**Hand-over after the visit to the rental firm**

The firm hires out small passenger vehicles by the season to hot-spring towns, old town centres and large parks in Japan. It wants a seven-seat electric shuttle that follows a wire buried in the lane. A driver can take over with steering wheel and pedals at any moment, also when the power fails. Hirers change every few months, and the units get bumped, scraped and left out in rain and snow. We expect to build about 100 a year. It is a middle-priced product: cost matters, but time off the road costs the firm more.

What they need:

- Seven seated people of 75 kg. Many are elderly, so one step in, no higher than 300 mm.
- Always below 20 km/h, the limit of its road class.
- Climbs a short 15 % ramp full and parks on it. Keeps full speed on long 5 % hills.
- In guided running it stops by itself within 10 m from full speed on dry road. Touching an obstacle or pressing a stop button also stops it.
- 30 km a day, then a full charge within 8 hours from a 100 V, 15 A socket.
- Turns within a 5 m radius at the end stops.
- At most 4.3 m long, 1.75 m wide over everything and 2.1 m high, for their trailers and sheds. At most 800 kg empty.
- A damaged outer panel is changed on site within an hour, with hand tools.

What it must fit:

- The guide wires in the lanes, and the buried markers that give speed and stop commands.
- The wheels in their stock: 12 x 4 inch, offset 35 mm, four M12 fixings on a 100 mm circle, 60 mm centre hole, tyre 145/70 R12.
- Number plates front and rear, 330 x 165 mm, with two M6 holes 210 mm apart.

The designer's answer:

**What a full cart on a 15 % ramp asks for**

I expect 660 kg empty and calculate with 700 kg, so 1,225 kg full. On the ramp the slope takes 1,225 x 9.81 x 0.148 = 1,780 N and rolling about 180 N. At the tyre's 254 mm radius that is 498 N m at the rear wheels. A 5 % hill takes 198 N m, but for a long time. Holding the parked cart on the ramp takes 452 N m. The other cases are a rear wheel load of about 3.2 kN, multiplied by 2.5 over bumps, and a stop at the limit of tyre grip.

**Seven people inside 4.3 by 1.75 m**

Two rows would need four people abreast. Even at 370 mm each that is 1.48 m, and cage and mirrors add more than 0.4 m. Four rows would add another 800 mm pitch and reach about 4.65 m. Three forward-facing benches for two, two and three people fit: 3.86 m from wiper to tail lamps. The price is a 1,112 mm rear cushion, which gives three people 370 mm each, and a wheelbase of 2,950 mm.

**A floor one step up**

The battery is 290 mm high. Under the floor, with 110 mm left above the road, it would put the floor at 400 mm. So it stands under the second bench, with the charger and converter under the first and the inverter under the third. The floor can then lie directly on a ladder frame, and the step is 222 mm when full.

The main rails are 80 x 40 x 3 mm box tube in S355. With 10.4 kN of sprung weight spread over the wheelbase, each rail sees 1.9 kN m, or about 155 MPa at a rivet hole. A 2 g bump doubles that to 310 MPa, against a yield of 355 MPa, with no help counted from sills or cage. At the wheels' factor of 2.5 it is 388 MPa: sills and cage must be counted in or the rails thickened, and fatigue worked out. An aluminium frame would be lighter, but a bumped steel one is easier to weld again.

**One motor and 12.3 to 1**

Two hub motors would need 250 N m each, two inverters and two parking brakes. One 5 kW induction motor (20 N m rated, 60 N m peak) drives both wheels through 61/19 x 65/17 = 12.28. The ramp then needs about 43 N m with losses and the long hill 17 N m. A spring-applied 60 N m brake on the motor's tail holds 737 N m at the wheels, and the bought differential is rated 1,000 N m.

At peak torque the countershaft's 6204 bearings carry 6.3 kN, close to their static rating of about 6.5 kN. At rated torque they see a third of that.

The case halves are milled from 6061 plate. Castings would need patterns and still the same boring. The bearing seats are bored from the joint face in one set-up, which keeps the shafts parallel.

**Holding the line over bumps**

A beam front axle is cheaper, but a bump under one wheel tilts both wheels and pulls the cart off its wire. Equal wishbones of 282 mm keep the wheels apart in this respect and give 38 mm of travel each way. Behind, where nothing steers, a rigid axle swings on two trailing arms. Their bonded rubber bushes twist with travel and give as the axle rolls.

Turning both front tyres at standstill takes about 2 x 0.7 x 2,700 N x 66 mm = 250 N m. Through the 113 mm steering arms near full lock that is 2.6 kN at the rack, and 19.5 N m at a pinion of 7.5 mm radius. The steering motor gives 24 N m rated. It sits on the shaft between rack and column and can be driven backwards, so the driver keeps the wheel when the power is off. Double universal joints above and below it take up the errors of the welded frame.

**One brake for driver and computer**

A separate electric brake would need its own discs or calipers. Instead, an actuator pushes the pedal's upper end through a cam that it only touches, so the driver can always press harder. At its rated 1,000 N the 19 mm master cylinder gives 3.5 MPa. Each 34 mm caliper piston then presses with 3.2 kN, and at a friction of 0.35 each wheel brakes with about 197 N m. That is 2.5 m/s². From 19 km/h the cart needs 5.5 m, plus 2.5 m while the actuator moves. The pedal's ratio is about 4 to 1, so a 250 N foot does the same.

**Reading the lane, and stopping when anything opens**

Three coils 220 mm apart hang under the nose on an acetal bar, which doesn't disturb the field. The steel hangers of the low bumper switch stand 49 mm from the outer coils, alike on both sides. What they take from the signal is to be tested. A reader under the floor takes the markers. Stop button, both bumper switches, key and watchdog form one normally closed loop. Opening it drops the main contactor and the steering supply and applies the parking brake. Hand steering and the hydraulic brake don't depend on it.

**A body that gets knocked**

A cage of 50 x 2 mm tube frames the body. One front tube in six bends makes both pillars and the bow round the nose, where a foam pad covers the bumper switch. Panels are separate and screwed on, each wing with three screws.

That switch covers only the middle 400 mm of the nose, and its pad ends 402 mm above the road. Alone it would miss a person lying in the lane, and anything at the corners. So a second, padded switch runs 69 mm ahead of the bumper and under the number plate, from 120 to 224 mm above the road when the cart is full, and round both corners to the body's full width of 1,340 mm. It is glued to a bent flat bar of 80 x 3 mm with a shelf welded behind it, and two 6 mm hangers carry the bar from the bow. Someone of 75 kg who steps on its corner puts about 220 MPa into a hanger, against a yield of 355 MPa. At the foot of a 15 % ramp the pad clears the road by 54 mm, and by 10 mm with the front springs fully pressed.

At 100 a year injection moulds don't pay, so the panels are vacuum formed in ASA. That asks for draft (8 to 12° on roof, wings and bumper), round edges and walls sized as the sheet thins. The black roof may grow 8 mm over the 1,752 mm from its locating posts to the last bow at 50 K. Its other holes therefore leave 9 mm each way under wide sealing washers. Two stringers carry the skin and its snow between the posts.

The rest follows the same volume: laser-cut plate, sawn box tube, bent tube, and turned or milled parts. Motor, battery, inverter, brake units, dampers, lamps and mirrors are bought.

**Cables that cross a moving axle**

Power cables run under the floor between the benches through grommets. The rear brake hose crosses close to the swing pivot, where the axle moves least. The three motor leads cross behind the rear bulkhead, in a free length of about 280 mm. One trunk cable links the front and rear boards.

**Building and repairing it**

The frame and cage are welded and coated first. The transaxle is built on the bench and goes in as one unit with its arms and dampers. Pedals, steering, front suspension, floor and benches follow, then the panels, glass and roof. The dash goes on after the other body parts, because it comes off first for fuses and the front board.

**Check against the brief**

- Seven people: to be tested. The rear bench gives only 370 mm each, and the full cart puts about 3.2 kN on each rear tyre, all that its load index of 69 allows. If a tyre is weighed at over 325 kg, load must move forward.
- Step of 300 mm: met, 222 mm full and at most 260 mm at full droop.
- Below 20 km/h: met on the level, 19 km/h by the motor's speed limit. Downhill the motor must hold the cart back, to be tested.
- 15 % ramp and parking: met by calculation, with 43 of the motor's 60 N m, and 737 N m of brake against 452.
- 5 % hill at full speed: met by calculation, with 17 of the motor's 20 N m. Its heat on a long hill is to be tested.
- Stop within 10 m: about 8 m calculated on the level, to be tested. Down the 15 % ramp it is about 14 m, so the markers must slow the cart there.
- Stop on contact: provided over the body's full width for whatever stands or lies in the lane and is higher than 120 mm, or about 160 mm with the springs at full droop, to be tested. Missed by anything lower, such as an arm or a leg that reaches into the lane. Missed too by things that hang into the lane, such as a branch or a tail lift, and end higher than 224 mm beside the upper pad, or higher than its top at 502 mm in the middle: there only the camera sees them. It must be shown to stop the cart for all these, or more switches added. From full speed the parking brake needs about 6 m after a touch, so the camera must slow the cart first. Stop button: provided, to be tested.
- 30 km: 80 % of 5.9 kWh allows 157 Wh/km, and rolling takes 50. To be tested.
- Charge in 8 hours: met by calculation. 115 Ah at 20 A take about 6 hours, with 13 A from the socket.
- 5 m turning radius: missed. About 31° at the outer wheel gives 2,950 / sin 31° = 5.7 m. That is the price of the third row, but the end stops need 5 m, so before release rack and steering arms must be changed to turn the outer wheel to 37° and the inner one to 46°, so that both roll round one centre, and the footwell's front corners must make way for the inner tyre. With 39 mm from kingpin to tyre middle at the road, that gives 2,950 / sin 37° + 39 = 4,940 mm, to be measured. The front corner then sweeps about 5.2 m: the firm must say if that fits. Room for the tyres, joint angles and the steering motor's torque at that lock are to be worked out.
- Size: met, 3.86 m long, under 1.6 m over the mirrors, 1.87 m high (limits 4.3, 1.75 and 2.1 m).
- 800 kg: met on the estimate of 660 kg, to be weighed.
- Guide wire, markers and taking over by hand, also without power: provided, to be tested.
- Wheels: met, with four M12 studs on 100 mm and a 59.9 mm pilot. Number plates: met in front; at the rear the tail beam takes only 4.8 mm tapping screws and needs M6 rivet nuts.
- Panel change in an hour: to be tested.
- Rain and snow: to be tested, once the open grommets under the power units are sealed.
- Cost: not costed, which must be done before release.

The model doesn't have the wider steering lock yet: it still has the old rack, steering arms and footwell corners.

Two weak spots remain. The discs run only 0.3 mm from their calipers, and I estimate that about 3 % of the welded rear caliper plates will need fitting by hand, unless they are faced after welding. A signal cable at the rear hangs 111 mm above the road and must be led higher.

design.py (build123d, millimetres) builds the pieces and their assembly, and ends with product, the parts list, where each made piece names the folder of its shop programs. Its other words: bodies: what moves as one, the first standing still; joins: how the copies of a body hold; joints: a tree, each at 0 in the pose drawn; loops: pins that close a linkage; couples: gears, screws, belts and cables; followers: pushed along until they touch; rolls: how it runs on the floor; springs: their two ends; cables: drawn only; order: each copy with the way it comes from, and how far; show: about six seconds of the product at work; along: threaded on before the wire is fixed; bends: pressed aside as the other moves; carries: the load of its use; yearly: how many are made in a year; spec: the ratings, loads, sizes and flows of such a product; drives: what moves each axis; tools: tool points with their payload; tolerances: datums, sizes and fits that matter, by piece. Part 1 of 7:

FILE: design.py
"""Seven-seat, wire-guided electric shuttle. It drives toward -y, its left side is +x, the origin is on the road under the front axle."""
from functools import cache
from math import acos, cos, degrees, hypot, pi, radians, sin, sqrt, tan

from build123d import *

# ---- Main sizes. An outline is a list of corners (u, v) or (u, v, radius); a turned profile is a list of (diameter, z).
WHEELBASE, HALF_TRACK, HUB_Z = 2950, 575, 254
FRAME_Z, FLOOR_T, MAT_T = 215, 3, 3
FLOOR_Z = FRAME_Z + FLOOR_T
ROWS, BENCH_INSETS = (820, 1677, 2472), (70, 0, 0)  # y of each bench's hip rails; the driver's two-seat bench is so much narrower on each side
NARROW = BENCH_INSETS[0]
SIDES = (1, -1)
PLAY = 0.2
PILOT, SCREW_CLEAR = 4, 5.5  # holes for ST4.8 tapping screws
SUNK_HEAD = 2.24  # ISO 10642, in diameters
CLEAR = {4: 4.5, 5: 5.5, 6: 6.6, 8: 9, 10: 10.5, 12: 13}
PITCH = {3: 0.5, 4: 0.7, 5: 0.8, 6: 1, 8: 1.25, 10: 1.5, 12: 1.75, 16: 2}
CABLE_HOLE, VENT, TEE_NUT_D, WASHER_T, FRAME_CRUSH, SEAT_CRUSH = 44, 6, 7.5, 1.6, (14, 2.5), (12, 2.5)

# ---- Yellow cage
CAGE_D, CAGE_WALL, PILLAR_X = 50, 2, 606
CAGE_R = CAGE_D / 2
CABIN_HALF = PILLAR_X - CAGE_R
FRONT_RAKE, FRONT_PILLAR_L, FRONT_KNEE = 12.7, 1008, (-322, 765)
HOOP_BEND, HOOP_Z, HOOP_CORNER_Y, HOOP_Y, HOOP_FLAT = 220, 442, -345, -412, 280
REAR_RAKE, REAR_PILLAR_L, REAR_KNEE, REAR_PILLAR_FOOT = 20, 1025, (3310, 785), 24
FRONT_BELT_Z = 758
FRONT_WING_TUBE = [(FRONT_KNEE[0] + 2, FRONT_BELT_Z), (352, FRONT_BELT_Z, 170), (443, FRAME_Z)]
REAR_WING_TUBE = [(REAR_KNEE[0] - 2, REAR_KNEE[1]), (2742, REAR_KNEE[1], 125), (2620, FRAME_Z)]
COPE_LAND = 12  # a coped end stops this far short of the other tube's axis
GUSSET_T, GUSSET_H, GUSSET_RISE, GUSSET_TIP, GUSSET_HEEL = 2, 162, 18, 32, 24
FRONT_GUSSET_L, REAR_GUSSET_L = 310, 190
ROOF_TUBE, ROOF_FRAME_Z, ROOF_RAIL_Y = (50, 25, 2), 1757, (-90, 2945)
BOW_TUBE, BOW_Y = (30, 25, 2), [-20 + 584 * k for k in range(6)]
ROOF_POST_D, ROOF_POST_X, ROOF_SPIGOT_D, ROOF_SEAT = 16, 480, 10, (50, 2)  # the screws tighten on the posts' spigots, and the skin slides between seat and washer
ROOF_HOLE, ROOF_LOCATING_HOLE, ROOF_LOCATING_BOW = 28, 15, 2  # one pair of posts places the roof; at the others it may grow or shrink by 9
STRINGER, STRINGER_X, STRINGER_Y = (20, 20, 1.5), 165, (-110, 2910)  # two of them carry the skin and its snow

# ---- Formed panels: each wall is what its stock sheet thins to
ROOF_Z, ROOF_TOP, ROOF_HALF, ROOF_Y = 1752, 1868, 642, (-224, 3003)
ROOF_CROWN, ROOF_EDGE, ROOF_DRAFT, ROOF_WALL = 7000, 45, 8, 4.5
BROW_FACET, BROW_FACET_R, BROW_FACET_RAKE = 10, 2560, 4  # the lens-shaped flat over the windshield: depth, radius in plan, rake
SIDE_CAMERA_AT, SIDE_CAMERA = (1350, 1793), (-55, 55, -26, 6)  # about its stud: it sits on the flat skirt, below the roof's rounded edge
WING_BASE, WING_FACE, WING_DRAFT, WING_EDGE = 592, 666, 10, 24
FRONT_WING_WALL, FRONT_WING_CROWN, FRONT_ARCH = 3.4, 1600, (14, 310, 290)
REAR_WING_WALL, REAR_WING_CROWN, REAR_ARCH = 3.4, 3000, (2938, 360, 264)
ARCH_LIP, ARCH_LIP_DRAFT = (24, 4), 30  # the flare round each wheel arch: (width, height)
SEAM_Y = -297  # where bumper and front wings meet
FRONT_WING = [(-420, FRONT_BELT_Z, 90), FRONT_WING_TUBE[1], (407, 430, 80), (-420, 345, 90)]
REAR_WING = [(3362, REAR_KNEE[1], 80), REAR_WING_TUBE[1], (2668.6, 442, 80), (3362, 375, 170)]
FRONT_WING_SCREWS, REAR_WING_SCREWS = ((0, 200), (0, 440), (1, 165)), ((0, 200), (0, 420), (1, 150))  # (leg of the tube, distance along it)
HIP_PANEL = [(3330, 920, 40), (2612, 920, 230), (2502, 605, 90), (2556, 224, 24), (3330, 224, 40)]
HIP_BASE, HIP_INSIDE, HIP_WALL, HIP_EDGE = 598, 616, 2.8, 12
HIP_TABS, TAB = ((0, 160), (0, 420), (1, 260)), (30, 45, 6)  # tapped, so that no screw's point faces the passenger
NOSE_APEX, NOSE_PLAN_R, NOSE_SIDE_R, NOSE_WALL = (-422, 640), 2200, 750, 3.3
NOSE_TOP, NOSE_BACK, NOSE_CORNER, NOSE_EDGE = 732, -340, 198, 6
HEADLAMP, HEADLAMP_D, HEADLAMP_HOLE, HEADLAMP_PCD = (348, -407, 614), 136, 104, 120
HEADLAMP_BRACKET, HEADLAMP_PIVOT, HEADLAMP_AIM = (134, 40, 2), (12, -28), 3  # (ring, width of the legs, thickness); the reflector's ball (diameter, z)
OUTER_LAMP, OUTER_LAMP_D = (494, -354, 619), 58
SIDE_LAMP_AT, SIDE_LAMP_D = (-232, 622), 44
SCOOP = [(-92, -40, 30), (92, -40, 30), (205, 82, 20), (-205, 82, 20)]  # about the wiper's spindles
BUMPER_APEX, BUMPER_PLAN_R, BUMPER_SIDE_R, BUMPER_WALL = (-397, 520), 3500, 620, 3.4
BUMPER_HALF, BUMPER_Z, BUMPER_CORNER, BUMPER_DRAFT, BUMPER_EDGE = 638, (238, 590), 215, 12, 22
PLINTH_Y, PLINTH_HALF, PLINTH_Z = -391, 174, 256
RECESS_AT, RECESS = (316, -320, 281), (112, 26)
PLATE, PLATE_PITCH, PLATE_HOLE_DROP = (330, 165, 1), 210, 25  # Japanese medium number plate
PLATE_SCREW_Z, TAIL_SCREW_Z = 371, 580
PAD_BACK, PAD_FRONT, PAD_H, PAD_SOCKET = (-236, 236, -40, 60), (-212, 212, -32, 40), 43, 64
SWITCH_LINE, SWITCH_BAR = [(620, -305), (620, -410, 100)], (120, 80, 3)  # the low bumper switch: left half of its bar's face in plan; the bar's (foot, height, thickness)
SWITCH_SHELF_W, SWITCH_PAD, SWITCH_HANGER_X = 50, (50, 104), 140  # pad: (depth, height)
TAIL_Y, TAIL_HALF, TAIL_Z, TAIL_DEPTH, TAIL_WALL = 3290, 580, (410, 788), 85, 3.3
TAIL_TRIM = 2.5  # the rim is cut back so far, and stands 3 clear of the trunk's wall
TAIL_RECESS, TAIL_LAMP_AT, TAIL_LAMP_D = (-330, 330, 360, 640), (450, 660), 110
DASH_BASE, DASH_TOP, DASH_H, DASH_RIM, DASH_WALL = (-535, 535, -285, 88), (-412, 412, -258, 14), 108, 22, 3.4
TRUNK_Y, TRUNK_Z, TRUNK_T, TRUNK_FLANGE = 2670, (600, 792), 1.5, 32
LID_RIM, LID_H, LID_WALL, LID_SCREW_Y = 34, 24, 2.9, (2850, 3240)

# ---- Windshield and wiper, in the windshield's axes: x across, y up the glass, z outward
GLASS_R, GLASS_T, BEAD_T, SURROUND_T, SURROUND_HALF = 2200, 5, 2, 1.5, CABIN_HALF + 0.92
GLASS, WINDOW, GLASS_ARCH = (574, -47, 984), (520, 16, 930), 15  # (half width, bottom, top)
WIPER_PIVOT, WIPER_TIP, WIPER_BASE, BLADE_L = (5, -92), (450, 345), 70, 650
WIPER_HEAD_Z, WIPER_TIP_Z, WIPER_SWEEP, WIPER_NECK = 28, -2, 85, 56
WIPER_TILT = 13.9  # the spindle leans so that the blade follows the bowed glass
WIPER_PLATE = (200, 76, 3)
MIRROR_Y, MIRROR, MIRROR_STALK, MIRROR_BALL = -245, (-13, 107, -75, 75, -23, 23), (110, 7, 42), 20  # the head about its ball; the stalk's (height, stand-off, reach)
INSIDE_MIRROR, INSIDE_MIRROR_BALL, MIRROR_AIM, MIRROR_RIM = (-130, 130, -32, 32, -8, 16), (0, 36, -80), 8, 6
DRIVER_EYE, REAR_VIEW = (-200, 880, 1400), (0.08, 1, -0.05)
CAMERA_BRACKET, CAMERA_REACH, CAMERA_SCREW_X = (164, 85, 96, 2), 70, 70  # (width, drop, reach, thickness): the lenses stand 40 under the window's top edge

# ---- Benches: y from the hip rail
SEAT_Z, BOARD_T, CUSHION_H, VINYL_T = 578, 12, 70, 1
CUSHION, BACK = ((-556, 556, -245, 185), CUSHION_H, 58, 34), ((-535, 535, -22, 185), 76, 60, 42)  # (sides, height, corner radius, edge radius)
HIP_X, HIP_Z, HIP_KNEE, HIP_BACK, HIP_TUBE, HIP_BEND = 575, 868, -62, 300, (28, 3), 56
RAIL_SOCKET, SOCKET_HOLE, SOCKET_RISE, RAIL_STRAP, RAIL_STRAP_Z = (33.7, 2.7), 34, 45, (30, 3), 770
SEAT_BLOCK, SEAT_BLOCK_Y = (40, 80, 2), (-34, 148)
SEAT_TUBE, SEAT_BEAM_Y, SEAT_BOLT_X = (30, 30, 1.5), (-215, 165), 470
STRUT_TUBE, STRUT_Y, STRUT_FOOT_X = (28, 3), (0, 120), 432  # the wall suits the weld to the thick foot
SEAT_FOOT, SEAT_FOOT_X, FOOT_BOLT_X = (84, 170, 8), 448, (426, 472)  # the plate takes the bench's fore-and-aft moment in bending
BACK_RAKE = 10
BACK_STAY, BACK_STAY_X, BACK_BOLTS = (40, 180, 6), 350, (40, 145)
TUB_TOP, TUB_FOOT, TUB_H, TUB_CORNER, TUB_WALL = (-522, 522, -197, 147), (-396, 396, -172, 123), 356, 70, 2.8
TUB_BAND, TUB_LEDGE = 86, 8  # the upright band under the cushion
TUB_BOLTS, TUB_CABLE = [(x, y) for x in (-260, 260) for y in (-135, 95)], (280, -20)
SILL_RIBS = [p for x in (579, 587, 595, 617, 625) for p in ((x - 2, 6), (x - 1, 7), (x + 1, 7), (x + 2, 6))]
SILL_TRIM = [(572, 3), (572, 6), *SILL_RIBS, (640, 6, 22), (660, -22, 12), (660, -42), (668, -46), (668, -58), (648, -58), (648, -55), (665, -55), (665, -48), (657, -44), (657, -23, 9),
             (638.5, 3, 19)]  # (x, height over the frame)
CURTAIN_HOOK, CURTAIN_HOOK_LINE = (25, 3), [(-12, -1.5), (22, -1.5, 4.5), (22, -44, 4.5), (44, -44)]  # under the sill, for the drawn curtain's straps
SILL_TRIM_Y, SILL_BOLT_Y = (472, 2590), (761, 1531, 2301)
TRACK_X, TRACK, TRACK_SLIT = 535, (20, 16, 2), 10  # curtain track
CURTAIN = [(930, 2885, 3190, 42), (1120, 2905, 3145, 42), (1290, 2955, 3090, 30), (1430, 2880, 3040, 40), (1600, 2765, 2975, 38), (1735, 2640, 2915, 22)]  # (z, front, back, half thickness)
SCREEN_T, SCREEN_SPAN, SCREEN_SCREWS = 1, (45, 1015), (90, 470, 850)
STRAP, STRAP_PITCH, HEM_H = (22, 320, 1.5), 390, 50
ANTENNA_SCREW_X = 38

# ---- Ladder frame; a box tube is (width, height, wall)
RAIL, RAIL_X, RAIL_Y = (40, 80, 3), 330, (340, 2750)
FRONT_RAIL_X, FRONT_RAIL_Y = 100, (-140, 860)
CROSS, CROSS_Y, FIRST_OUTRIGGER_Y = (40, 40, 2), (1250, 2100), 443
SILL, SILL_Y = (50, 40, 2), (412, 2678)
OUTRIGGER = SILL  # the benches' feet bear on its edges
RIVET_Y, RIVET_HOLE, LOOM_HOLE, LOOM_X = (560, 1050, 1350, 1950, 2200), 5, 32, (-280, -170, 200)
FIREWALL_Y, FIREWALL_T, FOOTWELL_HALF, FLOOR_Y, SHEET_T = 175, 2, 332, (447, 2667), 1.5
TOWER_TOP_Z, TOWER_TOP, BRACKET_T = 490, (-230, 230, -40, FIREWALL_Y), 5
COIL_Y, COIL_Z, COIL_PITCH, COIL_BAR, COIL_BOLT_X, COIL_PEG = -230, 245, 220, (500, 40, 10), 60, (4, 18)  # peg: (diameter, distance from the stud)

# ---- Suspension: equal wishbones in front, a swinging axle behind
PLATE_T, BUSH_FLANGE, SLEEVE = 6, 1, (16, 10.5)
END_PLAY = 0.6  # a pivot's clamped sleeve is so much longer than the hub and bush flanges that turn on it
EYE_W = RAIL[0] + 2 * BUSH_FLANGE
FORK = EYE_W + END_PLAY  # between the cheeks at every short pivot and damper eye
PIVOT_D, PIVOT_BORE, PIVOT_TUBE_L, PIVOT_STAY_Y, PIVOT_EYE_R = 25, 18, 150, 64, 24
ARM_L, ARM_DROOP, ARM_H, ARM_SPLAY, ARM_WEB, ARM_WINDOW = 282, 6.3, 35, (168, 221), (42, 258, 4), (112, 232, -42, 42, 41)
CASTER, KINGPIN_LEAN = 4, 8  # they give 18 of trail and 39 of scrub
KINGPIN_X, KINGPIN_D, KINGPIN_SEAT, KINGPIN_FLANGE, KINGPIN_END_PLAY = 500, 20, 23, 1.5, 0.4
TRUNNION_Z, TRUNNION_REACH = (-114, 88), 30  # along the kingpin, from the wheel's axis
KNUCKLE, KNUCKLE_T, KNUCKLE_BOSS, KNUCKLE_PAD_D = 40, 50, (48, 46), 108  # boss: (diameter, reach from the kingpin)
STUB_SHANK, STUB_PRESS, STUB_COLLAR, STUB_CROSS_HOLE = (35, 70), 0.05, (44, 3), 21
DAMPER_L, DAMPER_STROKE, SPRING_SEATS = 330, 28, (98, 285)
SPRING_D, SPRING_WIRE, SPRING_COILS, SPRING_FREE = 68, 11, 9, 220
FRONT_DAMPER_ARM, FRONT_DAMPER_LEAN, ARM_TRAVEL, SWING_TRAVEL = 240, 28, 7.8, 5.9
SWING_Y, REAR_DAMPER_ARM, REAR_DAMPER_LEAN, SWING_H, SWING_GUSSET = 2590, 270, 5, 50, (25, 110, 4)
SWING_BOSS_D, SWING_BUSH, SWING_SLEEVE_L, SHIM_T = 34, (25, 52), 58, 2  # a bonded rubber bush: (outside, length)
SWING_FORK = SWING_SLEEVE_L + 2 * SHIM_T  # the two shims of a fork go on whichever side the welded frame leaves room

# ---- Hubs and brakes, by distance from the cart's middle
WHEEL_OFFSET, WHEEL_NUT_Z, STUD_PCD = 35, 39.5, 100  # wheel face 4 x 100, M12, pilot 60
DISC_X, DISC_D, DISC_T, HAT_T = 570, 210, 10, 5
CALIPER_X, CALIPER_PLATE_T, CALIPER_BOLTS = 535, 8, [(85, 35), (85, -35)]
FRONT_TEE_AT, REAR_TEE_AT, TEE_PORTS = (0, 470), (165, 10), [(18, 20, 8), (-18, 20, 8), (0, 38, 8)]  # on the tower plate and the swing plate
FRONT_HUB_X, REAR_HUB_X, HUB_END_X, HUB_WASHER_T = 550, 560, 625, 5
CONE_X, HUB_SEAL, GREASE_CAP_H, GREASE_CAP_PRESS = (560, 619), (40, 62, 7), 24, 0.08  # the backs of a front hub's two bearing cones
INNER_TAPER, OUTER_TAPER = (30, 55, 17, 13), (25, 47, 15, 11.5)  # 32006, 32005: (bore, outside, width, width of the cup)
TAPER_ROLLERS = {INNER_TAPER: (1, 5.9, 14.064, -76.837, 87.448), OUTER_TAPER: (0.6, 5.2, 13.995, -65.17, 74.429)}  # the data sheet's (corner, roller, its lean, z of the apex, apex to roller)
TAPER_ANGLE, TAPER_COUNT = 15.996, 19
WHEEL_BEARING, GEAR_BEARING, DIFF_BEARING, PINION_BEARING = (35, 62, 14), (20, 47, 14), (35, 62, 14), (20, 42, 12)  # 6007 sealed, 6204, 6007, 6004
CIRCLIP_GROOVE = (65, 2.15)  # DIN 472 62 x 2
SLIP, SHAFT_PRESS, BEARING_PRESS = 0.02, 0.012, 0.02  # sliding seats g6, turning shafts m5, housings N7
SLIP_SEAT = 25 - SLIP
AXLE_END = [(16, -0.5), (16, 24.5), (13, 26), (0, 26)]  # M16, from the washer's seat
HUB_FLANGE = [(126, -30), (128, -29), (128, -21), (126, -20), (59.9, -20), (59.9, -1), (57.9, 0)]
AXLE_TUBE, AXLE_TUBE_END, AXLE_FLANGE = (70, 6), 567, (126, 10)
AXLE_PCD, FLANGE_BOLT_COUNT, FLANGE_THREAD_L = 104, 8, 22  # M10 on bare faces grip 1750 N m of roll and drive torque, before the two dowels
HALF_SHAFT_X, HALF_SHAFT_D, HOB_ROOM, AXLE_THREAD_L = 12, 40, 11, 23.5
GEAR_SPLINE, HUB_SPLINE, SPLINE_SHIFT, SPLINE_NECKS, SPLINE_BORE = (1, 22, HALF_SHAFT_X, 31), (1, 32, 588, 623), 0.4, (20, 30), 31  # involute: (module, teeth, from, to)

# ---- Transaxle, 61/19 x 65/17 = 12.28 : 1; a gear is (module, teeth, from, to) along its shaft
RING_GEAR, COUNTER_PINION = (2.5, 65, -22, 6), (2.5, 17, -24, 8)
COUNTER_GEAR, INPUT_PINION = (2, 61, 12, 36), (2, 19, 11, 37)
BACKLASH, GEAR_LINE, JOURNAL = 0.16, 30, GEAR_BEARING[0] + SHAFT_PRESS
COUNTER_AT = RING_GEAR[0] * (RING_GEAR[1] + COUNTER_PINION[1]) / 2
INPUT_AT = COUNTER_AT + COUNTER_GEAR[0] * (COUNTER_GEAR[1] + INPUT_PINION[1]) / 2
CASE_RIM, CASE_SPINE, CASE_ROOMS, CASE_DEPTH, RING_ROOM = (108, 72, 46), (64, 66, 72), (126, 136, 56), 40, (178, 28)  # rim and spine: (radius at the axle, at the motor, height)
CASE_H, BEARING_FLOOR, SEAL_Z, SPIGOT = CASE_SPINE[2], 56, 59, (60, 6)
CASE_OUTLETS = [(0, 40, AXLE_TUBE[0]), (INPUT_AT, 35, SPIGOT[0])]  # (place, seal, spigot) of the axle and of the motor
CASE_BOLTS = [(98.5 * cos(radians(a)), 98.5 * sin(radians(a))) for a in (72, 126, 180, -126, -72)] + [(112, 77), (112, -77)]
CASE_DOWELS, MOTOR_PCD, MOTOR_BOLT_ANGLES = [(72, 82), (72, -82)], 110, (-100, 0, 100)
DOWEL_D, DOWEL_DEPTH, DOWEL_SLIP, DOWEL_POSITION = 8, 12, 0.03, 0.03  # the case's dowels are tight in the left half and slide into the right one
EDGE_BREAK = 0.4
OIL_PORTS, LEAD_IN = [(-58, -46), (-41, 71), (33, -76)], 0.5  # level, drain, breather; chamfer of the bearing seats
DIFF_D, RING_PCD, RING_RECESS, MOTOR_KEY_Z = 76, 100, 10, 93
KEYWAY_W, KEYWAY_TOP = 8.06, 15.8  # DIN 6885 keyway 8 D10 in a bore of 25
MOTOR, PARK_BRAKE, PARK_PCD = (170, 215), (165, 66), 145

# ---- Steering, 2.5 turns from lock to lock
RACK_Y, RACK_Z, RACK_D, RACK_HALF, RACK_PITCH_LINE, RACK_GAPS = 128, 272, 20, 262, 6, 31
STEER_PINION, PINION_SHIFT, PINION_TIP_D, STEER_LOCK = (1.5, 10, -11, 11), 0.4, 19, 455  # the shifted teeth are topped, so that they keep a land
COLUMN_X, PINION_TAIL, PINION_ROOM, GUIDE_THREAD_L, RACK_THREAD_L = -140, 11.96, 55, 14, 19  # the pinion's teeth keep its bush in
PINION_OFFSET = RACK_PITCH_LINE + STEER_PINION[0] * (STEER_PINION[1] / 2 + PINION_SHIFT)
SHELF, RACK_BORE, RACK_BLOCK_END = (-182, 182, 78, 172, 10), 25, 175
HOUSING, HOUSING_BOLTS, COVER_T = (-35, 35, -54, 31, -47, 42), [(-25, -44), (25, 21), (-25, 21)], 3
SUPPORT, SUPPORT_BOLTS = (-20, 20, -36, 36, -47, 25), [(0, -26), (0, 26)]
GUIDE_ACCESS = (COLUMN_X, RACK_Z)  # a key reaches the rack's adjuster through the firewall
BUSH_GROOVE, BUSH_GROOVE_AT = (23, 6.4), 7.5  # a set screw stands in this groove of each rack bush
GUIDE_D, GUIDE_L, GUIDE_SPRING, GUIDE_SPRING_FREE = 14, 8, (12, 1.8, 12), 15  # spring: outside, wire, fitted length
TIE_INNER_X, STEERING_ARM, STEERING_ARM_Z, STEERING_ARM_T, TIE_STUD_H, TIE_THREAD_L = 285, (-10, 113), -36, 15, 26, 28
PINION_STEM, SHAFT_D, SHAFT_PIN, STEER_KEY_Z, SHAFT_FLOAT = (46, 78), 20, 15, (530, 621), 3  # the shaft's top slides on its key in the upper joint
JOINT_Z, YOKE_FLOOR, CARDAN_LINK, COLUMN_RAKE, COLUMN_TUBE, WHEEL_SEAT = 715, 28, 48, 30, (28, 60, 298), 300
STEERING_WHEEL_D, COLUMN_PLATE_Z, COLUMN_BOLTS = 350, (455, 752), [(x, z) for x in (-28, 28) for z in (470, 722)]
SERVO_BOLTS = [(x, y) for x in (-27, 27) for y in (-27, 27)]

# ---- Pedals
PEDAL_AT, PEDAL_HUB_L, PEDAL_T, PEDAL_ARM, PEDAL_EDGE, PEDAL_SWING = (-55, 240, 625), 82, 8, 70, 18, 21
PEDAL_FACE, PEDAL_PAD = ((60, -256), (95, -303)), (-90, 30, -28, 28, 5)
PEDAL_CHEEK_T, PEDAL_CHEEK_H, CYLINDER_BOLT_X = 4, 262, 26  # the cheeks bridge the firewall from the tower's top to the deck
PEDAL_CAM = [(-PEDAL_EDGE, 20, 20), (-9, 48, 20), (-PEDAL_EDGE, 68, 30)]  # the flat end of the actuator's rod bears on its last arc
CLEVIS_AT, CLEVIS_PIN_D, CLEVIS_W, CLEVIS_SLOT, CLEVIS_CLIP = (6, -PEDAL_ARM), 8, 17, (9, 32), (6, 12, 0.7)  # slot: (width, depth from the pin); clip DIN 6799: (groove, outside, thickness)
PUSH_ROD_D, PUSH_BALL_D, PUSH_BALL_Z = 8, 10, -20  # the master cylinder's push rod swivels in its piston
ACCELERATOR_AT, ACCELERATOR_SCREW, ACCELERATOR_PIN_Z, ACCELERATOR_LEAN = (-250, 325), 39, 20, 36
ACCELERATOR_SWING, ACTUATOR_STROKE, MASTER_STROKE = 15, 24, 30
MASTER_L, MASTER_PORTS = 150, (-55, -115)
RESERVOIR_AT, RESERVOIR, RESERVOIR_PORTS = (60, 143), (70, 50, 52, 90), [(-20, 0), (20, 0), (0, 0)]  # on the deck behind the dash, in reach from the seat; two outlets and the level switch

# ---- Electrics: (x, y, length, width, height) on the plates under the benches
EQUIPMENT_PLATE = (-322, 322, -150, 110, 10)
INVERTER, CONTACTOR, FUSE = (-110, -20, 212, 155, 80), (90, -85, 100, 56, 75), (130, 55, 130, 40, 36)
CHARGER, CONVERTER, SERVO_DRIVER = (-105, -20, 250, 170, 90), (130, -85, 160, 90, 50), (130, 45, 160, 90, 40)
STEERING_RELAY, STEERING_RELAY_PLUGS = (-40, 88, 100, 38, 45), [(-22, 0), (22, 0), (0, 0)]  # in, out, coil
BATTERY, UNIT_FLANGE = (-235, 235, -138, 98, 0, 290), 4
CONTROL_Y, GUIDANCE_BOARD, AMPLIFIER_AT, AMPLIFIER_BOARD, PCB_T, PCB_EDGE, STANDOFF_H = 3000, (130, 90), (200, -100), (120, 70), 1.6, 5, 8
HOOD, HOOD_H, HOOD_RIM, HOOD_WALL, HOOD_CABLE_Y = (-115, 115, -125, 85), 60, 20, 2.5, -85
DECK_CABLES, ROOF_CABLE, PEDAL_CABLE, READER_SCREW_X = [(300, -60), (-300, -60), (200, -220), (-60, -250)], (568.5, -262), (-310, 238), 140
AMPLIFIER_SOCKETS = {"supply": (-53, 0), "trunk": (-31, 28), "accelerator": (-6, 28), "key": (6, 28), "stop": (17, 28), "brake": (28, 28), "fluid": (39, 28), "display": (53, 14), "servo": (53, -2),
                     "relay": (53, -15), "bumper": (34, -28), "low bumper": (46, -28), "coil 1": (-38, -28), "coil 2": (-18, -28), "coil 3": (2, -28)}
GUIDANCE_SOCKETS = {"inverter": (-45, -34), "right": (-27, -34), "trunk": (0, -34), "left": (27, -34), "reader": (44, -34)}
TRUNK_CORES = "+12V GND SIG1 SIG2 SIG3 ACC CANH CANL LOOP_B LOOP_C BRAKE FLUID"
RELAY_AT, RELAY_BOX, LEAD_HOLE, EARTH_AT, LUG_T = (-60, -160), (140, 80, 45, 160), 14, (-400, -60), 0.8
CLEAT, CLEAT_SCREWS, CLEAT_SLOTS = (155, 305, 32, 12), (185, 250), [(170, 8, 15), (200, 5, 10), (272, 12, 20), (288, 12, 20)]  # (from, to, height, thickness); a slot is (x, cable, drop of its axis)


# ======================================================================== Modelling aids
X, Y, Z = Vector(1, 0, 0), Vector(0, 1, 0), Vector(0, 0, 1)
CUT, COMMON = Mode.SUBTRACT, Mode.INTERSECT


def sind(angle):
    return sin(radians(angle))


def cosd(angle):
    return cos(radians(angle))


def tand(angle):
    return tan(radians(angle))


def sag(radius, half_chord):
    return radius - sqrt(radius ** 2 - half_chord ** 2)


def axes(origin, z, x=None):
    """A place, from its origin and the ways of its z and x axes."""
    return Location(Plane(Vector(origin), x_dir=x, z_dir=z))


def point(place, *xyz):
    return (place * Pos(*xyz)).position


def way(place):
    return Plane(place).z_dir


def both(*places):
    """Places on the left side, then their images on the right."""
    flip = lambda v: Vector(-v.X, v.Y, v.Z)
    return [*places, *(axes(flip(p.origin), flip(p.z_dir), flip(p.x_dir)) for p in map(Plane, places))]


def within(outer, inner):
    return [a * b for a in outer for b in inner]


def ring(pcd, count, z=0, start=0):
    return [Rot(0, 0, start + 360 * k / count) * Pos(pcd / 2, 0, z) for k in range(count)]


def down(z=0):
    return Pos(0, 0, z) * Rot(180, 0, 0)


def rounded(points, radii, closed):
    """A wire of straights through points, with an arc of the given radius at each corner."""
    stops = []
    for k, (p, r) in enumerate(zip(points, radii)):
        if r:
            a, b = (points[k - 1] - p).normalized(), (points[(k + 1) % len(points)] - p).normalized()
            half = acos(a.dot(b)) / 2
            stops.append((p + a * (r / tan(half)), p + (a + b).normalized() * (r / sin(half) - r), p + b * (r / tan(half))))
        else:
            stops.append((p,))
    edges = []
    for k, stop in enumerate(stops):
        if len(stop) == 3:
            edges.append(Edge.make_three_point_arc(*stop))
        after = stops[(k + 1) % len(stops)][0]
        if (closed or k + 1 < len(stops)) and (after - stop[-1]).length > 1e-6:
            edges.append(Edge.make_line(stop[-1], after))
    return Wire(edges)


def shifted(corners, left, closed=True):
    """The corners of a parallel line, so far to the left."""
    points, out = [Vector(*c[:2]) for c in corners], []
    for k, (p, corner) in enumerate(zip(points, corners)):
        a, b = p - points[k - 1], points[(k + 1) % len(points)] - p
        if not closed:
            a, b = b if k == 0 else a, a if k == len(points) - 1 else b
        a, b = a.normalized(), b.normalized()
        q = p + Z.cross(a + b) * (left / (1 + a.dot(b)))
        out.append((q.X, q.Y, corner[2] - left * (1 if a.cross(b).Z > 0 else -1)) if len(corner) > 2 else (q.X, q.Y))
    return out


def outline(corners, plane=Plane.XY, inset=0):
    """The sketch inside an outline."""
    if sum(a[0] * b[1] - a[1] * b[0] for a, b in zip(corners, corners[1:] + corners[:1])) < 0:
        corners = corners[::-1]
    corners = shifted(corners, inset)
    return plane * Face(rounded([Vector(*c[:2]) for c in corners], [c[2] if len(c) > 2 else 0 for c in corners], True))


def oblong(u0, u1, v0, v1, *radius):
    return [(u0, v0, *radius), (u1, v0, *radius), (u1, v1, *radius), (u0, v1, *radius)]


def symmetric(half):
    return half + [(-c[0], *c[1:]) for c in half[::-1]]


def across(half):
    """Points on the left side, then back along their images on the right."""
    return half + [Vector(-p.X, p.Y, p.Z) for p in half[::-1]]


def profile(points):
    """The half section of a round piece, to revolve about z."""
    return outline([(p[0] / 2, *p[1:]) for p in points], Plane.XZ)


def strip(middle, thickness, plane):
    """The section of a bent sheet, from its middle line."""
    return outline(shifted(middle, thickness / 2, False) + shifted(middle, -thickness / 2, False)[::-1], plane)


def centre_line(corners, plane):
    return plane * rounded([Vector(*c[:2]) for c in corners], [c[2] if len(c) > 2 else 0 for c in corners], False)


def lever(r0, r1, length, plane=Plane.XY):
    """The sketch round two circles, at the origin and at x = length."""
    c = (r0 - r1) / length
    s = sqrt(1 - c * c)
    a, b, d, e = (r0 * c, r0 * s), (r0 * c, -r0 * s), (length + r1 * c, -r1 * s), (length + r1 * c, r1 * s)
    return plane * Face(Wire([Edge.make_three_point_arc(a, (-r0, 0), b), Edge.make_line(b, d), Edge.make_three_point_arc(d, (length + r1, 0), e), Edge.make_line(e, a)]))


def box_section(w, h, wall):
    with BuildSketch() as section:
        RectangleRounded(w, h, 2 * wall)
        RectangleRounded(w - 2 * wall, h - 2 * wall, wall, mode=CUT)
    return section.sketch


def tube_section(d, wall, plane=Plane.XY):
    return Face(Wire.make_circle(d / 2, plane), [Wire.make_circle(d / 2 - wall, plane)])


def hexagon(flats, z=0):
    return outline([(flats / sqrt(3) * cosd(a), flats / sqrt(3) * sind(a)) for a in range(0, 360, 60)], Plane.XY.offset(z))


def rod(d, start, end, mode=Mode.ADD):
    """A cylinder between two points, or two heights on the z axis."""
    start, end = (Z * p if isinstance(p, (int, float)) else Vector(p) for p in (start, end))
    add(Solid.make_cylinder(d / 2, (end - start).length, Plane(start, z_dir=end - start)), mode=mode)


def block(x0, x1, y0, y1, z0, z1, *radius, mode=Mode.ADD):
    extrude(outline(oblong(x0, x1, y0, y1, *radius), Plane.XY.offset(z0)), z1 - z0, mode=mode)


def holes(d, places, depth, above=0):
    """Holes down the z axis of each place."""
    add([Solid.make_cylinder(d / 2, depth + above, Plane(at * Pos(0, 0, -depth))) for at in places], mode=CUT)


def lead_in(d, mouth):
    """Chamfers the mouth of a bore."""
    add(Solid.make_cone(d / 2 - LEAD_IN, d / 2 + LEAD_IN, 2 * LEAD_IN, Plane(mouth * Pos(0, 0, -2 * LEAD_IN))), mode=CUT)


def spots(points, z=0):
    return [Pos(x, y, z) for x, y in points]


def drafted(corners, plane, z0, z1, draft, inset=0):
    """A prism whose outline lies on plane and whose walls lean in by draft."""
    return Solid.make_loft([outline(corners, plane.offset(z), inset / cosd(draft) + z * tand(draft)).outer_wire() for z in (z0, z1)], True)


def mound(base, top, height, corner, edge, inset=0, below=0):
    """A rounded frustum between two oblongs (x0, x1, y0, y1), or the parallel body inset in it, carried on below its base."""
    def level(z):
        slopes = [(t - b) / height for b, t in zip(base, top)]
        return oblong(*(b + s * z + sign * inset * hypot(1, s) for b, s, sign in zip(base, slopes, (1, -1, 1, -1))))
    with BuildPart() as body:
        loft([outline(level(z), Plane.XY.offset(z)) for z in (-below - corner, height - inset)], ruled=True)
        fillet([e for e in body.edges() if e.bounding_box().size.Z > 1], corner - inset)
        fillet(body.faces().sort_by(Axis.Z)[-1].edges(), edge - inset)
        split(bisect_by=Plane.XY.offset(-below))
    return body.part


def barrel(apex, plan_r, side_r, inset):
    """A doubly curved front: a torus about an upright axis, whose foremost point is apex (y, z)."""
    with BuildPart() as body:
        with BuildSketch(Plane.YZ.shift_origin((0, apex[0] + side_r, apex[1]))):
            Circle(side_r - inset)
            Rectangle(side_r, 1.2 * side_r, align=(Align.MAX, Align.CENTER), mode=COMMON)
        upright = Axis((0, apex[0] + plan_r, 0), Z)
        revolve(axis=upright, revolution_arc=60)
    return body.part.rotate(upright, -30)


def crest(part, pull):
    """The edges round the largest face that looks along the pull."""
    return max((f for f in part.faces() if f.normal_at().dot(pull) > 0.8), key=lambda f: f.area).edges()


# ======================================================================== Body layout
FRONT_UP, REAR_UP = Vector(0, sind(FRONT_RAKE), cosd(FRONT_RAKE)), Vector(0, -sind(REAR_RAKE), cosd(REAR_RAKE))
FRONT_PILLAR = axes((PILLAR_X, *FRONT_KNEE), FRONT_UP, FRONT_UP.cross(X))  # z up the pillar, x toward the cabin
REAR_PILLAR = axes((PILLAR_X, *REAR_KNEE), REAR_UP, X.cross(REAR_UP))
PILLAR_FOOT = Pos(0, 0, -REAR_PILLAR_FOOT) * Rot(0, -REAR_RAKE, 0)
FRONT_COPE = axes(FRONT_PILLAR.position + Y * 1.8, (0, sind(8), cosd(8)), X)
WINDSHIELD = axes((0, *FRONT_KNEE), X.cross(FRONT_UP), X) * Pos(0, 0, sag(GLASS_R, PILLAR_X))
GLASS_FACE_R = GLASS_R + SURROUND_T / 2 + BEAD_T + GLASS_T
CURTAIN_TIE = REAR_PILLAR * Pos(0, 0, (CURTAIN[2][0] + 35 - REAR_KNEE[1]) / cosd(REAR_RAKE))
SCREEN = axes((0, *REAR_KNEE), REAR_UP.cross(X), -X) * Pos(0, 0, CAGE_R)
HOOP_HALF = [point(FRONT_PILLAR, 0, 0, FRONT_PILLAR_L), FRONT_PILLAR.position, Vector(PILLAR_X, HOOP_CORNER_Y, HOOP_Z), Vector(HOOP_FLAT, HOOP_Y, HOOP_Z)]
HOOP_PATH = across(HOOP_HALF)
SIDE, FRONT = Plane.YZ.offset(PILLAR_X), Plane.XZ
DECK_Z = FRONT_BELT_Z + 0.75
DASH, LID = Pos(0, 0, DECK_Z), Pos(0, 0, TRUNK_Z[1])
TAIL = axes((0, TAIL_Y + 2, 0), Y, -X)
BENCHES = [Pos(0, y, 0) for y in ROWS]
BACKS = [b * Pos(0, HIP_BACK, HIP_Z) * Rot(90 - BACK_RAKE, 0, 0) * Pos(0, 0, HIP_TUBE[0] / 2) for b in BENCHES]
STRUT_FOOT = Vector(STRUT_FOOT_X, 0, FLOOR_Z + SEAT_FOOT[2])
SEAT_SIDE_X = HIP_X - SEAT_BLOCK[0] / 2 - SEAT_TUBE[0] / 2
FOOT_Y = sum(STRUT_Y) / 2
ROOF_AXIS = Vector(0, 0, ROOF_TOP - ROOF_CROWN)
ROOF_POST_FOOT = Vector(ROOF_POST_X, 0, ROOF_FRAME_Z + BOW_TUBE[1])
ROOF_POST_L, ROOF_POST_LEAN = ROOF_CROWN - ROOF_WALL - (ROOF_POST_FOOT - ROOF_AXIS).length, (ROOF_POST_FOOT - ROOF_AXIS).get_angle(Z)
ROOF_POSTS = both(*(Pos(ROOF_POST_FOOT + Y * y) * Rot(0, ROOF_POST_LEAN, 0) for y in BOW_Y))
ROOF_SCREWS = within(ROOF_POSTS, [Pos(0, 0, ROOF_POST_L + ROOF_WALL)])
STRINGER_TOP = ROOF_TOP - ROOF_WALL - sag(ROOF_CROWN - ROOF_WALL, STRINGER_X + STRINGER[0] / 2 - 2 * STRINGER[2])
SIDE_CAMERAS = [axes((s * (ROOF_HALF - (SIDE_CAMERA_AT[1] - ROOF_Z) * tand(ROOF_DRAFT)), *SIDE_CAMERA_AT), (s * cosd(ROOF_DRAFT), 0, sind(ROOF_DRAFT)), Y * s) for s in SIDES]
STRAPS = [axes((k * STRAP_PITCH, BOW_Y[-1] + BOW_TUBE[0] / 2, ROOF_FRAME_Z + BOW_TUBE[1] / 2), Y, -X) for k in (-1, 0, 1)]
LID_EDGE = (-CABIN_HALF + 3, CABIN_HALF - 3, TRUNK_Y, TAIL_Y)
LID_SCREWS = [(s * (CABIN_HALF - 18), y) for s in SIDES for y in LID_SCREW_Y]
DASH_SCREWS = [(s * (DASH_BASE[1] + DASH_RIM / 2), y) for s in SIDES for y in (-90, 80)]
DASH_FACE = axes((0, (DASH_BASE[3] + DASH_TOP[3]) / 2, DASH_H / 2), (0, DASH_H, DASH_BASE[3] - DASH_TOP[3]), X)
STOP_BUTTON, KEY_SWITCH, INLET, DISPLAY = (DASH_FACE * Pos(x, 0, 0) for x in (230, -270, -350, 70))
PLATE_SCREWS = both(axes((PLATE_PITCH / 2, PLINTH_Y - PLATE[2], PLATE_SCREW_Z), -Y, X))
RECESSES = both(axes(RECESS_AT, -Y, X))
HEADLAMPS, OUTER_LAMPS = both(axes(HEADLAMP, -Y, Z)), both(axes(OUTER_LAMP, -Y, Z))
HEADLAMP_SCREWS = within(within(HEADLAMPS, ring(HEADLAMP_PCD, 2, 0, 55) + ring(HEADLAMP_PCD, 2, 0, -55)), [down(-NOSE_WALL - HEADLAMP_BRACKET[2])])
NOSE_SCREWS = within(HEADLAMPS, ring(HEADLAMP_PCD, 2, 0, 90))  # countersunk under the lamps' rims
SIDE_LAMP_SAG = sag(FRONT_WING_CROWN, SIDE_LAMP_AT[0]) - 1
SIDE_LAMP = axes((WING_FACE - SIDE_LAMP_SAG, *SIDE_LAMP_AT), (FRONT_WING_CROWN - SIDE_LAMP_SAG, SIDE_LAMP_AT[0], 0), Z)
MIRROR_FOOT = axes((PILLAR_X + CAGE_R, MIRROR_Y, FRONT_BELT_Z), X, Z)
MIRROR_FOOT_HOLES = [Pos(0, s * 20, 6) for s in SIDES]
MIRROR_SCREWS = within([MIRROR_FOOT], MIRROR_FOOT_HOLES)
WIPER = WINDSHIELD * Pos(0, WIPER_PIVOT[1], WIPER_HEAD_Z) * Rot(WIPER_TILT, 0, 0) * Pos(0, 0, -WIPER_NECK)  # on the scoop's floor
WIPER_SPINDLES = [WIPER * Pos(WIPER_PIVOT[0] - x, 0, 0) for x in (0, WIPER_BASE)]
TAIL_FLOOR = 38 + TAIL_WALL  # the recess bears on the tail beam
TAIL_PLATE_SCREWS, TAIL_SCREWS = ([(s * x, TAIL_SCREW_Z) for s in SIDES] for x in (PLATE_PITCH / 2, 280))
TAIL_LAMPS = [Pos(s * TAIL_LAMP_AT[0], TAIL_LAMP_AT[1], TAIL_DEPTH) for s in SIDES]


def on_tube(tube, leg, distance):
    """A point on the axis of a left wing tube, and the way from there toward the wheel."""
    a, b, other = (Vector(PILLAR_X, *tube[k][:2]) for k in (leg, leg + 1, leg - 1))
    along = (b - a).normalized()
    return a + along * distance, (other - a - along * (other - a).dot(along)).normalized()


def wing_screws(tube, stations, wall):
    ways = [(p, inward * cosd(WING_DRAFT) - X * sind(WING_DRAFT)) for p, inward in (on_tube(tube, *s) for s in stations)]
    return [axes(p + w * (CAGE_R + wall), w) for p, w in ways]


FRONT_WING_FIXINGS = wing_screws(FRONT_WING_TUBE, FRONT_WING_SCREWS, FRONT_WING_WALL)
REAR_WING_FIXINGS = wing_screws(REAR_WING_TUBE, REAR_WING_SCREWS, REAR_WING_WALL)
TAB_X = HIP_INSIDE - TAB[2] - PILLAR_X
TABS = [axes(p + X * TAB_X - inward * (CAGE_R - sag(CAGE_R, TAB_X)), X, -inward) for p, inward in (on_tube(REAR_WING_TUBE, *s) for s in HIP_TABS)]
TAB_HOLE = TAB[1] - TAB[0] / 2
HIP_SCREWS = within(TABS, [Pos(TAB_HOLE, 0, TAB[2] + HIP_WALL)])


# ======================================================================== Cage
def bent_tube(points, radius, d, wall):
    with BuildPart() as tube:
        sweep(tube_section(d, wall, Plane(points[0], x_dir=X, z_dir=points[1] - points[0])), rounded(points, [0, *[radius] * (len(points) - 2), 0], False))
    return tube.part


def box_tube(section, length, *drillings):
    """A sawn box tube along z. A drilling is (diameter, places, depth)."""
    with BuildPart() as tube:
        extrude(box_section(*section), length)
        for drilling in drillings:
            holes(*drilling)
    return tube.part


def on_face(section, side, stations):
    """Places along a box tube, on its upper (+1) or lower (-1) face."""
    return [axes((0, side * section[1] / 2, z), Y * side) for z in stations]


def flat_plate(corners, thickness, *drillings):
    """A flat blank on z = 0. A drilling is (diameter, points)."""
    with BuildPart() as plate:
        extrude(outline(corners), thickness)
        for d, points in drillings:
            holes(d, spots(points, thickness), thickness)
    return plate.part


def centred(w, h, *radius):
    return oblong(-w / 2, w / 2, -h / 2, h / 2, *radius)


def other_hand(left):
    with BuildPart() as right:
        add(left.mirror(Plane.YZ))
    return right.part


def make_front_hoop():
    with BuildPart() as hoop:
        add(bent_tube(HOOP_PATH, HOOP_BEND, CAGE_D, CAGE_WALL))
        holes(8, [axes((0, HOOP_Y, HOOP_Z), Y)], CAGE_D, CAGE_D)  # for the bumper switch's lead
    return hoop.part


def make_rear_pillar():
    with BuildPart() as pillar:
        extrude(tube_section(CAGE_D, CAGE_WALL, Plane.XY.offset(-CAGE_D)), REAR_PILLAR_L + CAGE_D)
        split(bisect_by=Plane(PILLAR_FOOT))
        holes(PILOT, [axes((-CAGE_R, 0, z), -X) for z in SCREEN_SCREWS], 2 * CAGE_WALL)
    return pillar.part


def make_pillar_cap():
    with BuildPart() as cap:  # closes a rear pillar's foot, with a drain hole
        with BuildSketch():
            SlotOverall(CAGE_D + 1, CAGE_D - CAGE_WALL)
            Circle(VENT / 2, mode=CUT)
        extrude(amount=CAGE_WALL)
    return cap.part


def wing_tube_path(tube):
    """The tube as bent, with stock at the foot for its mitre."""
    head, knee, foot = (Vector(PILLAR_X, *c[:2]) for c in tube)
    return [head + (knee - head).normalized() * COPE_LAND, knee, foot + (foot - knee).normalized() * 6]


def wing_tube(tube, pillar, fixings):
    with BuildPart() as part:
        add(bent_tube(wing_tube_path(tube), tube[1][2], CAGE_D, CAGE_WALL))
        split(bisect_by=Plane.XY.offset(FRAME_Z))
        holes(CAGE_D, [pillar], CAGE_D, CAGE_D)  # cope
        holes(PILOT, fixings, 12)
    return part.part


@cache
def make_left_front_wing_tube():
    return wing_tube(FRONT_WING_TUBE, FRONT_COPE, FRONT_WING_FIXINGS + MIRROR_SCREWS)


def make_right_front_wing_tube():
    return other_hand(make_left_front_wing_tube())


@cache
def make_left_rear_wing_tube():
    return wing_tube(REAR_WING_TUBE, REAR_PILLAR, REAR_WING_FIXINGS)


def make_right_rear_wing_tube():
    return other_hand(make_left_rear_wing_tube())


def gusset(length, rake):
    """A sheet wrapped round a pillar's top, with a triangular cheek on each side of the roof rail."""
    with BuildPart() as part:
        with BuildSketch(Plane.XY.offset(-GUSSET_H)):
            with Locations((length, 0)):
                SlotCenterToCenter(2 * length, CAGE_D + 2 * GUSSET_T)
                SlotCenterToCenter(2 * length, CAGE_D, mode=CUT)
        extrude(amount=GUSSET_H + length)
        tip = Vector(cosd(rake), sind(rake)) * length
        under = tip + Vector(sind(rake), -cosd(rake)) * GUSSET_TIP
        cheek = [(-CAGE_D, -GUSSET_H), (GUSSET_HEEL, -GUSSET_H), (under.X, under.Y, 4), (tip.X, tip.Y, 4), (2, 0), (-CAGE_D, 0)]
        extrude(outline(cheek, Plane.XZ), CAGE_D, both=True, mode=COMMON)
    return part.part


def make_front_gusset():
    return gusset(FRONT_GUSSET_L, FRONT_RAKE)


def make_rear_gusset():
    return gusset(REAR_GUSSET_L, REAR_RAKE)


def make_roof_rail():
    return box_tube(ROOF_TUBE, ROOF_RAIL_Y[1] - ROOF_RAIL_Y[0])


BOW_SCREWS = (-20, 20)  # inside mirror

def bow(half, below=(), above=(), behind=()):
    pilots = on_face(BOW_TUBE, -1, [half + x for x in (-TRACK_X, *below, TRACK_X)]) + on_face(BOW_TUBE, 1, [half + x for x in above])
    return box_tube(BOW_TUBE, 2 * half, (PILOT, pilots + [axes((BOW_TUBE[0] / 2, 0, half + x), X) for x in behind], 3))


def make_front_bow():
    return bow(CABIN_HALF - GUSSET_T, below=BOW_SCREWS, above=[s * ANTENNA_SCREW_X for s in SIDES])


def make_roof_bow():
    return bow(CABIN_HALF)


def make_rear_bow():
    return bow(CABIN_HALF - GUSSET_T, behind=[at.position.X for at in STRAPS])


ROOF_SEAT_Z = ROOF_POST_L - ROOF_SEAT[1] - 0.05


def make_roof_post():
    top = ROOF_POST_L + ROOF_WALL
    with BuildPart() as post:
        rod(ROOF_POST_D, -5, ROOF_SEAT_Z)
        rod(ROOF_SPIGOT_D, ROOF_SEAT_Z, top)
        split(bisect_by=Plane(Rot(0, -ROOF_POST_LEAN, 0)))
        holes(6, [Pos(0, 0, top)], 17)
        holes(5, [Pos(0, 0, top)], 21)
    return post.part


def make_roof_seat():
    return washer(ROOF_SPIGOT_D + PLAY, *ROOF_SEAT)


def make_roof_stringer():
    return box_tube(STRINGER, STRINGER_Y[1] - STRINGER_Y[0])


def make_stringer_post():
    rise = STRINGER_TOP - STRINGER[1] - ROOF_POST_FOOT.Z
    return flat_plate(symmetric([(15, 0), (STRINGER[0] / 2 - 2 * STRINGER[2], rise)]), 3)


CAMERA_BRACKET_LINE = shifted([(0, BOW_TUBE[1] - 4), (0, -CAMERA_BRACKET[1], 2 * CAMERA_BRACKET[3]), (-CAMERA_BRACKET[2], -CAMERA_BRACKET[1])], -CAMERA_BRACKET[3] / 2, False)


def make_camera_bracket():
    """Hangs from the front bow's forward face."""
    width, drop, _, t = CAMERA_BRACKET
    with BuildPart() as bracket:
        extrude(strip(CAMERA_BRACKET_LINE, t, Plane.YZ), width / 2, both=True)
        holes(PILOT, [Pos(s * CAMERA_SCREW_X, -CAMERA_REACH, t - drop) for s in SIDES], t)
    return bracket.part


def make_panel_tab():
    return flat_plate([(0, -TAB[0] / 2), (TAB[1], -TAB[0] / 2, 10), (TAB[1], TAB[0] / 2, 10), (0, TAB[0] / 2)], TAB[2], (5, [(TAB_HOLE, 0)]))


# ======================================================================== Formed panels
# Each has a body(inset, below): its outside at inset 0, its forming tool at inset = wall.
def before_brow(y, radius, rake, inset):
    """What lies before a bowed and raked face that starts at y on the roof's lower edge."""
    up = Vector(0, sind(rake), cosd(rake))
    axis = Plane(Vector(0, y, ROOF_Z) + up.cross(X) * radius, x_dir=X, z_dir=up).offset(-300)
    return Solid.make_cylinder(radius + 600, 800, axis).cut(Solid.make_cylinder(radius - inset, 800, axis)).split(Plane.XZ.offset(-500))


def roof_body(inset=0, below=0):
    base = Plane.XY.offset(ROOF_Z)
    with BuildPart() as body:
        add(drafted(oblong(-ROOF_HALF, ROOF_HALF, ROOF_Y[0] - 100, ROOF_Y[1] + 100), base, -80, 200, ROOF_DRAFT, inset))
        split(bisect_by=Plane((0, ROOF_Y[1], ROOF_Z), z_dir=X.cross(REAR_UP)).offset(inset))
        add(Solid.make_cylinder(ROOF_CROWN - inset, 5000, Plane(ROOF_AXIS - Y * 1000, x_dir=X, z_dir=Y)), mode=COMMON)
        add(before_brow(ROOF_Y[0], GLASS_R, FRONT_RAKE, inset), mode=CUT)
        fillet([e for e in body.edges() if e.bounding_box().max.Z > ROOF_Z], ROOF_EDGE - inset)
        add(before_brow(ROOF_Y[0] + BROW_FACET, BROW_FACET_R, BROW_FACET_RAKE, inset), mode=CUT)
        split(bisect_by=base.offset(-below))  # trimmed level, without a dip at each gusset, as no router reaches round it
    return body.part


def make_roof():
    with BuildPart() as roof:
        add(roof_body())
        add(roof_body(ROOF_WALL, 5), mode=CUT)
        for k, at in enumerate(ROOF_SCREWS):
            holes(ROOF_LOCATING_HOLE if k % len(BOW_Y) == ROOF_LOCATING_BOW else ROOF_HOLE, [at], 8, 2)
        holes(CLEAR[8], SIDE_CAMERAS, 6, 1)
    return roof.part


def wing_pan(corners, crown, axle_y, proud, inset):
    """A crowned pan whose drafted wall touches the inside of the wing tube."""
    with BuildPart() as pan:
        add(drafted(corners, SIDE, -80, 70, WING_DRAFT, CAGE_R + inset + proud / 2))
        add(Solid.make_cylinder(crown - inset, 1000, Plane((WING_FACE + proud - crown, axle_y, 0), x_dir=Y, z_dir=Z)), mode=COMMON)
        fillet(crest(pan.part, X), WING_EDGE - inset)
    return pan.part


def wing_body(corners, crown, axle_y, arch, inset, below):
    (width, height), flare = ARCH_LIP, tand(ARCH_LIP_DRAFT)
    rim = arch[2] + width - inset / cosd(ARCH_LIP_DRAFT)
    with BuildPart() as body:
        add(wing_pan(corners, crown, axle_y, height, inset))
        add(Solid.make_cone(rim + 80 * flare, rim - 10 * flare, 90, Plane((WING_FACE - 80, *arch[:2]), x_dir=-Z, z_dir=X)), mode=COMMON)
        add(wing_pan(corners, crown, axle_y, 0, inset))
        split(bisect_by=Plane.YZ.offset(WING_BASE - below))
    return body.part


def front_wing_body(inset=0, below=0):
    with BuildPart() as body:
        add(wing_body(FRONT_WING, FRONT_WING_CROWN, 0, FRONT_ARCH, inset, below))
        add(Solid.make_cone(SIDE_LAMP_D / 2 + 13, SIDE_LAMP_D / 2 + 1, 3, Plane(SIDE_LAMP).offset(-3 - inset)))  # flat seat for the lamp
    return body.part


def rear_wing_body(inset=0, below=0):
    return wing_body(REAR_WING, REAR_WING_CROWN, WHEELBASE, REAR_ARCH, inset, below)


@cache
def make_left_front_wing():
    with BuildPart() as wing:
        add(front_wing_body())
        add(front_wing_body(FRONT_WING_WALL, 5), mode=CUT)
        split(bisect_by=Plane((0, SEAM_Y + 1.5, 0), z_dir=Y))
        holes(2 * FRONT_ARCH[2], [axes((WING_FACE, *FRONT_ARCH[:2]), X)], 100, 10)
        holes(SCREW_CLEAR, FRONT_WING_FIXINGS, 5, 1)
        holes(CLEAR[8], [SIDE_LAMP], 5, 1)
    return wing.part


def make_right_front_wing():
    return other_hand(make_left_front_wing())


@cache
def make_left_rear_wing():
    with BuildPart() as wing:
        add(rear_wing_body())
        add(rear_wing_body(REAR_WING_WALL, 5), mode=CUT)
        holes(2 * REAR_ARCH[2], [axes((WING_FACE, *REAR_ARCH[:2]), X)], 100, 10)
        holes(SCREW_CLEAR, REAR_WING_FIXINGS, 5, 1)
    return wing.part


def make_right_rear_wing():
    return other_hand(make_left_rear_wing())
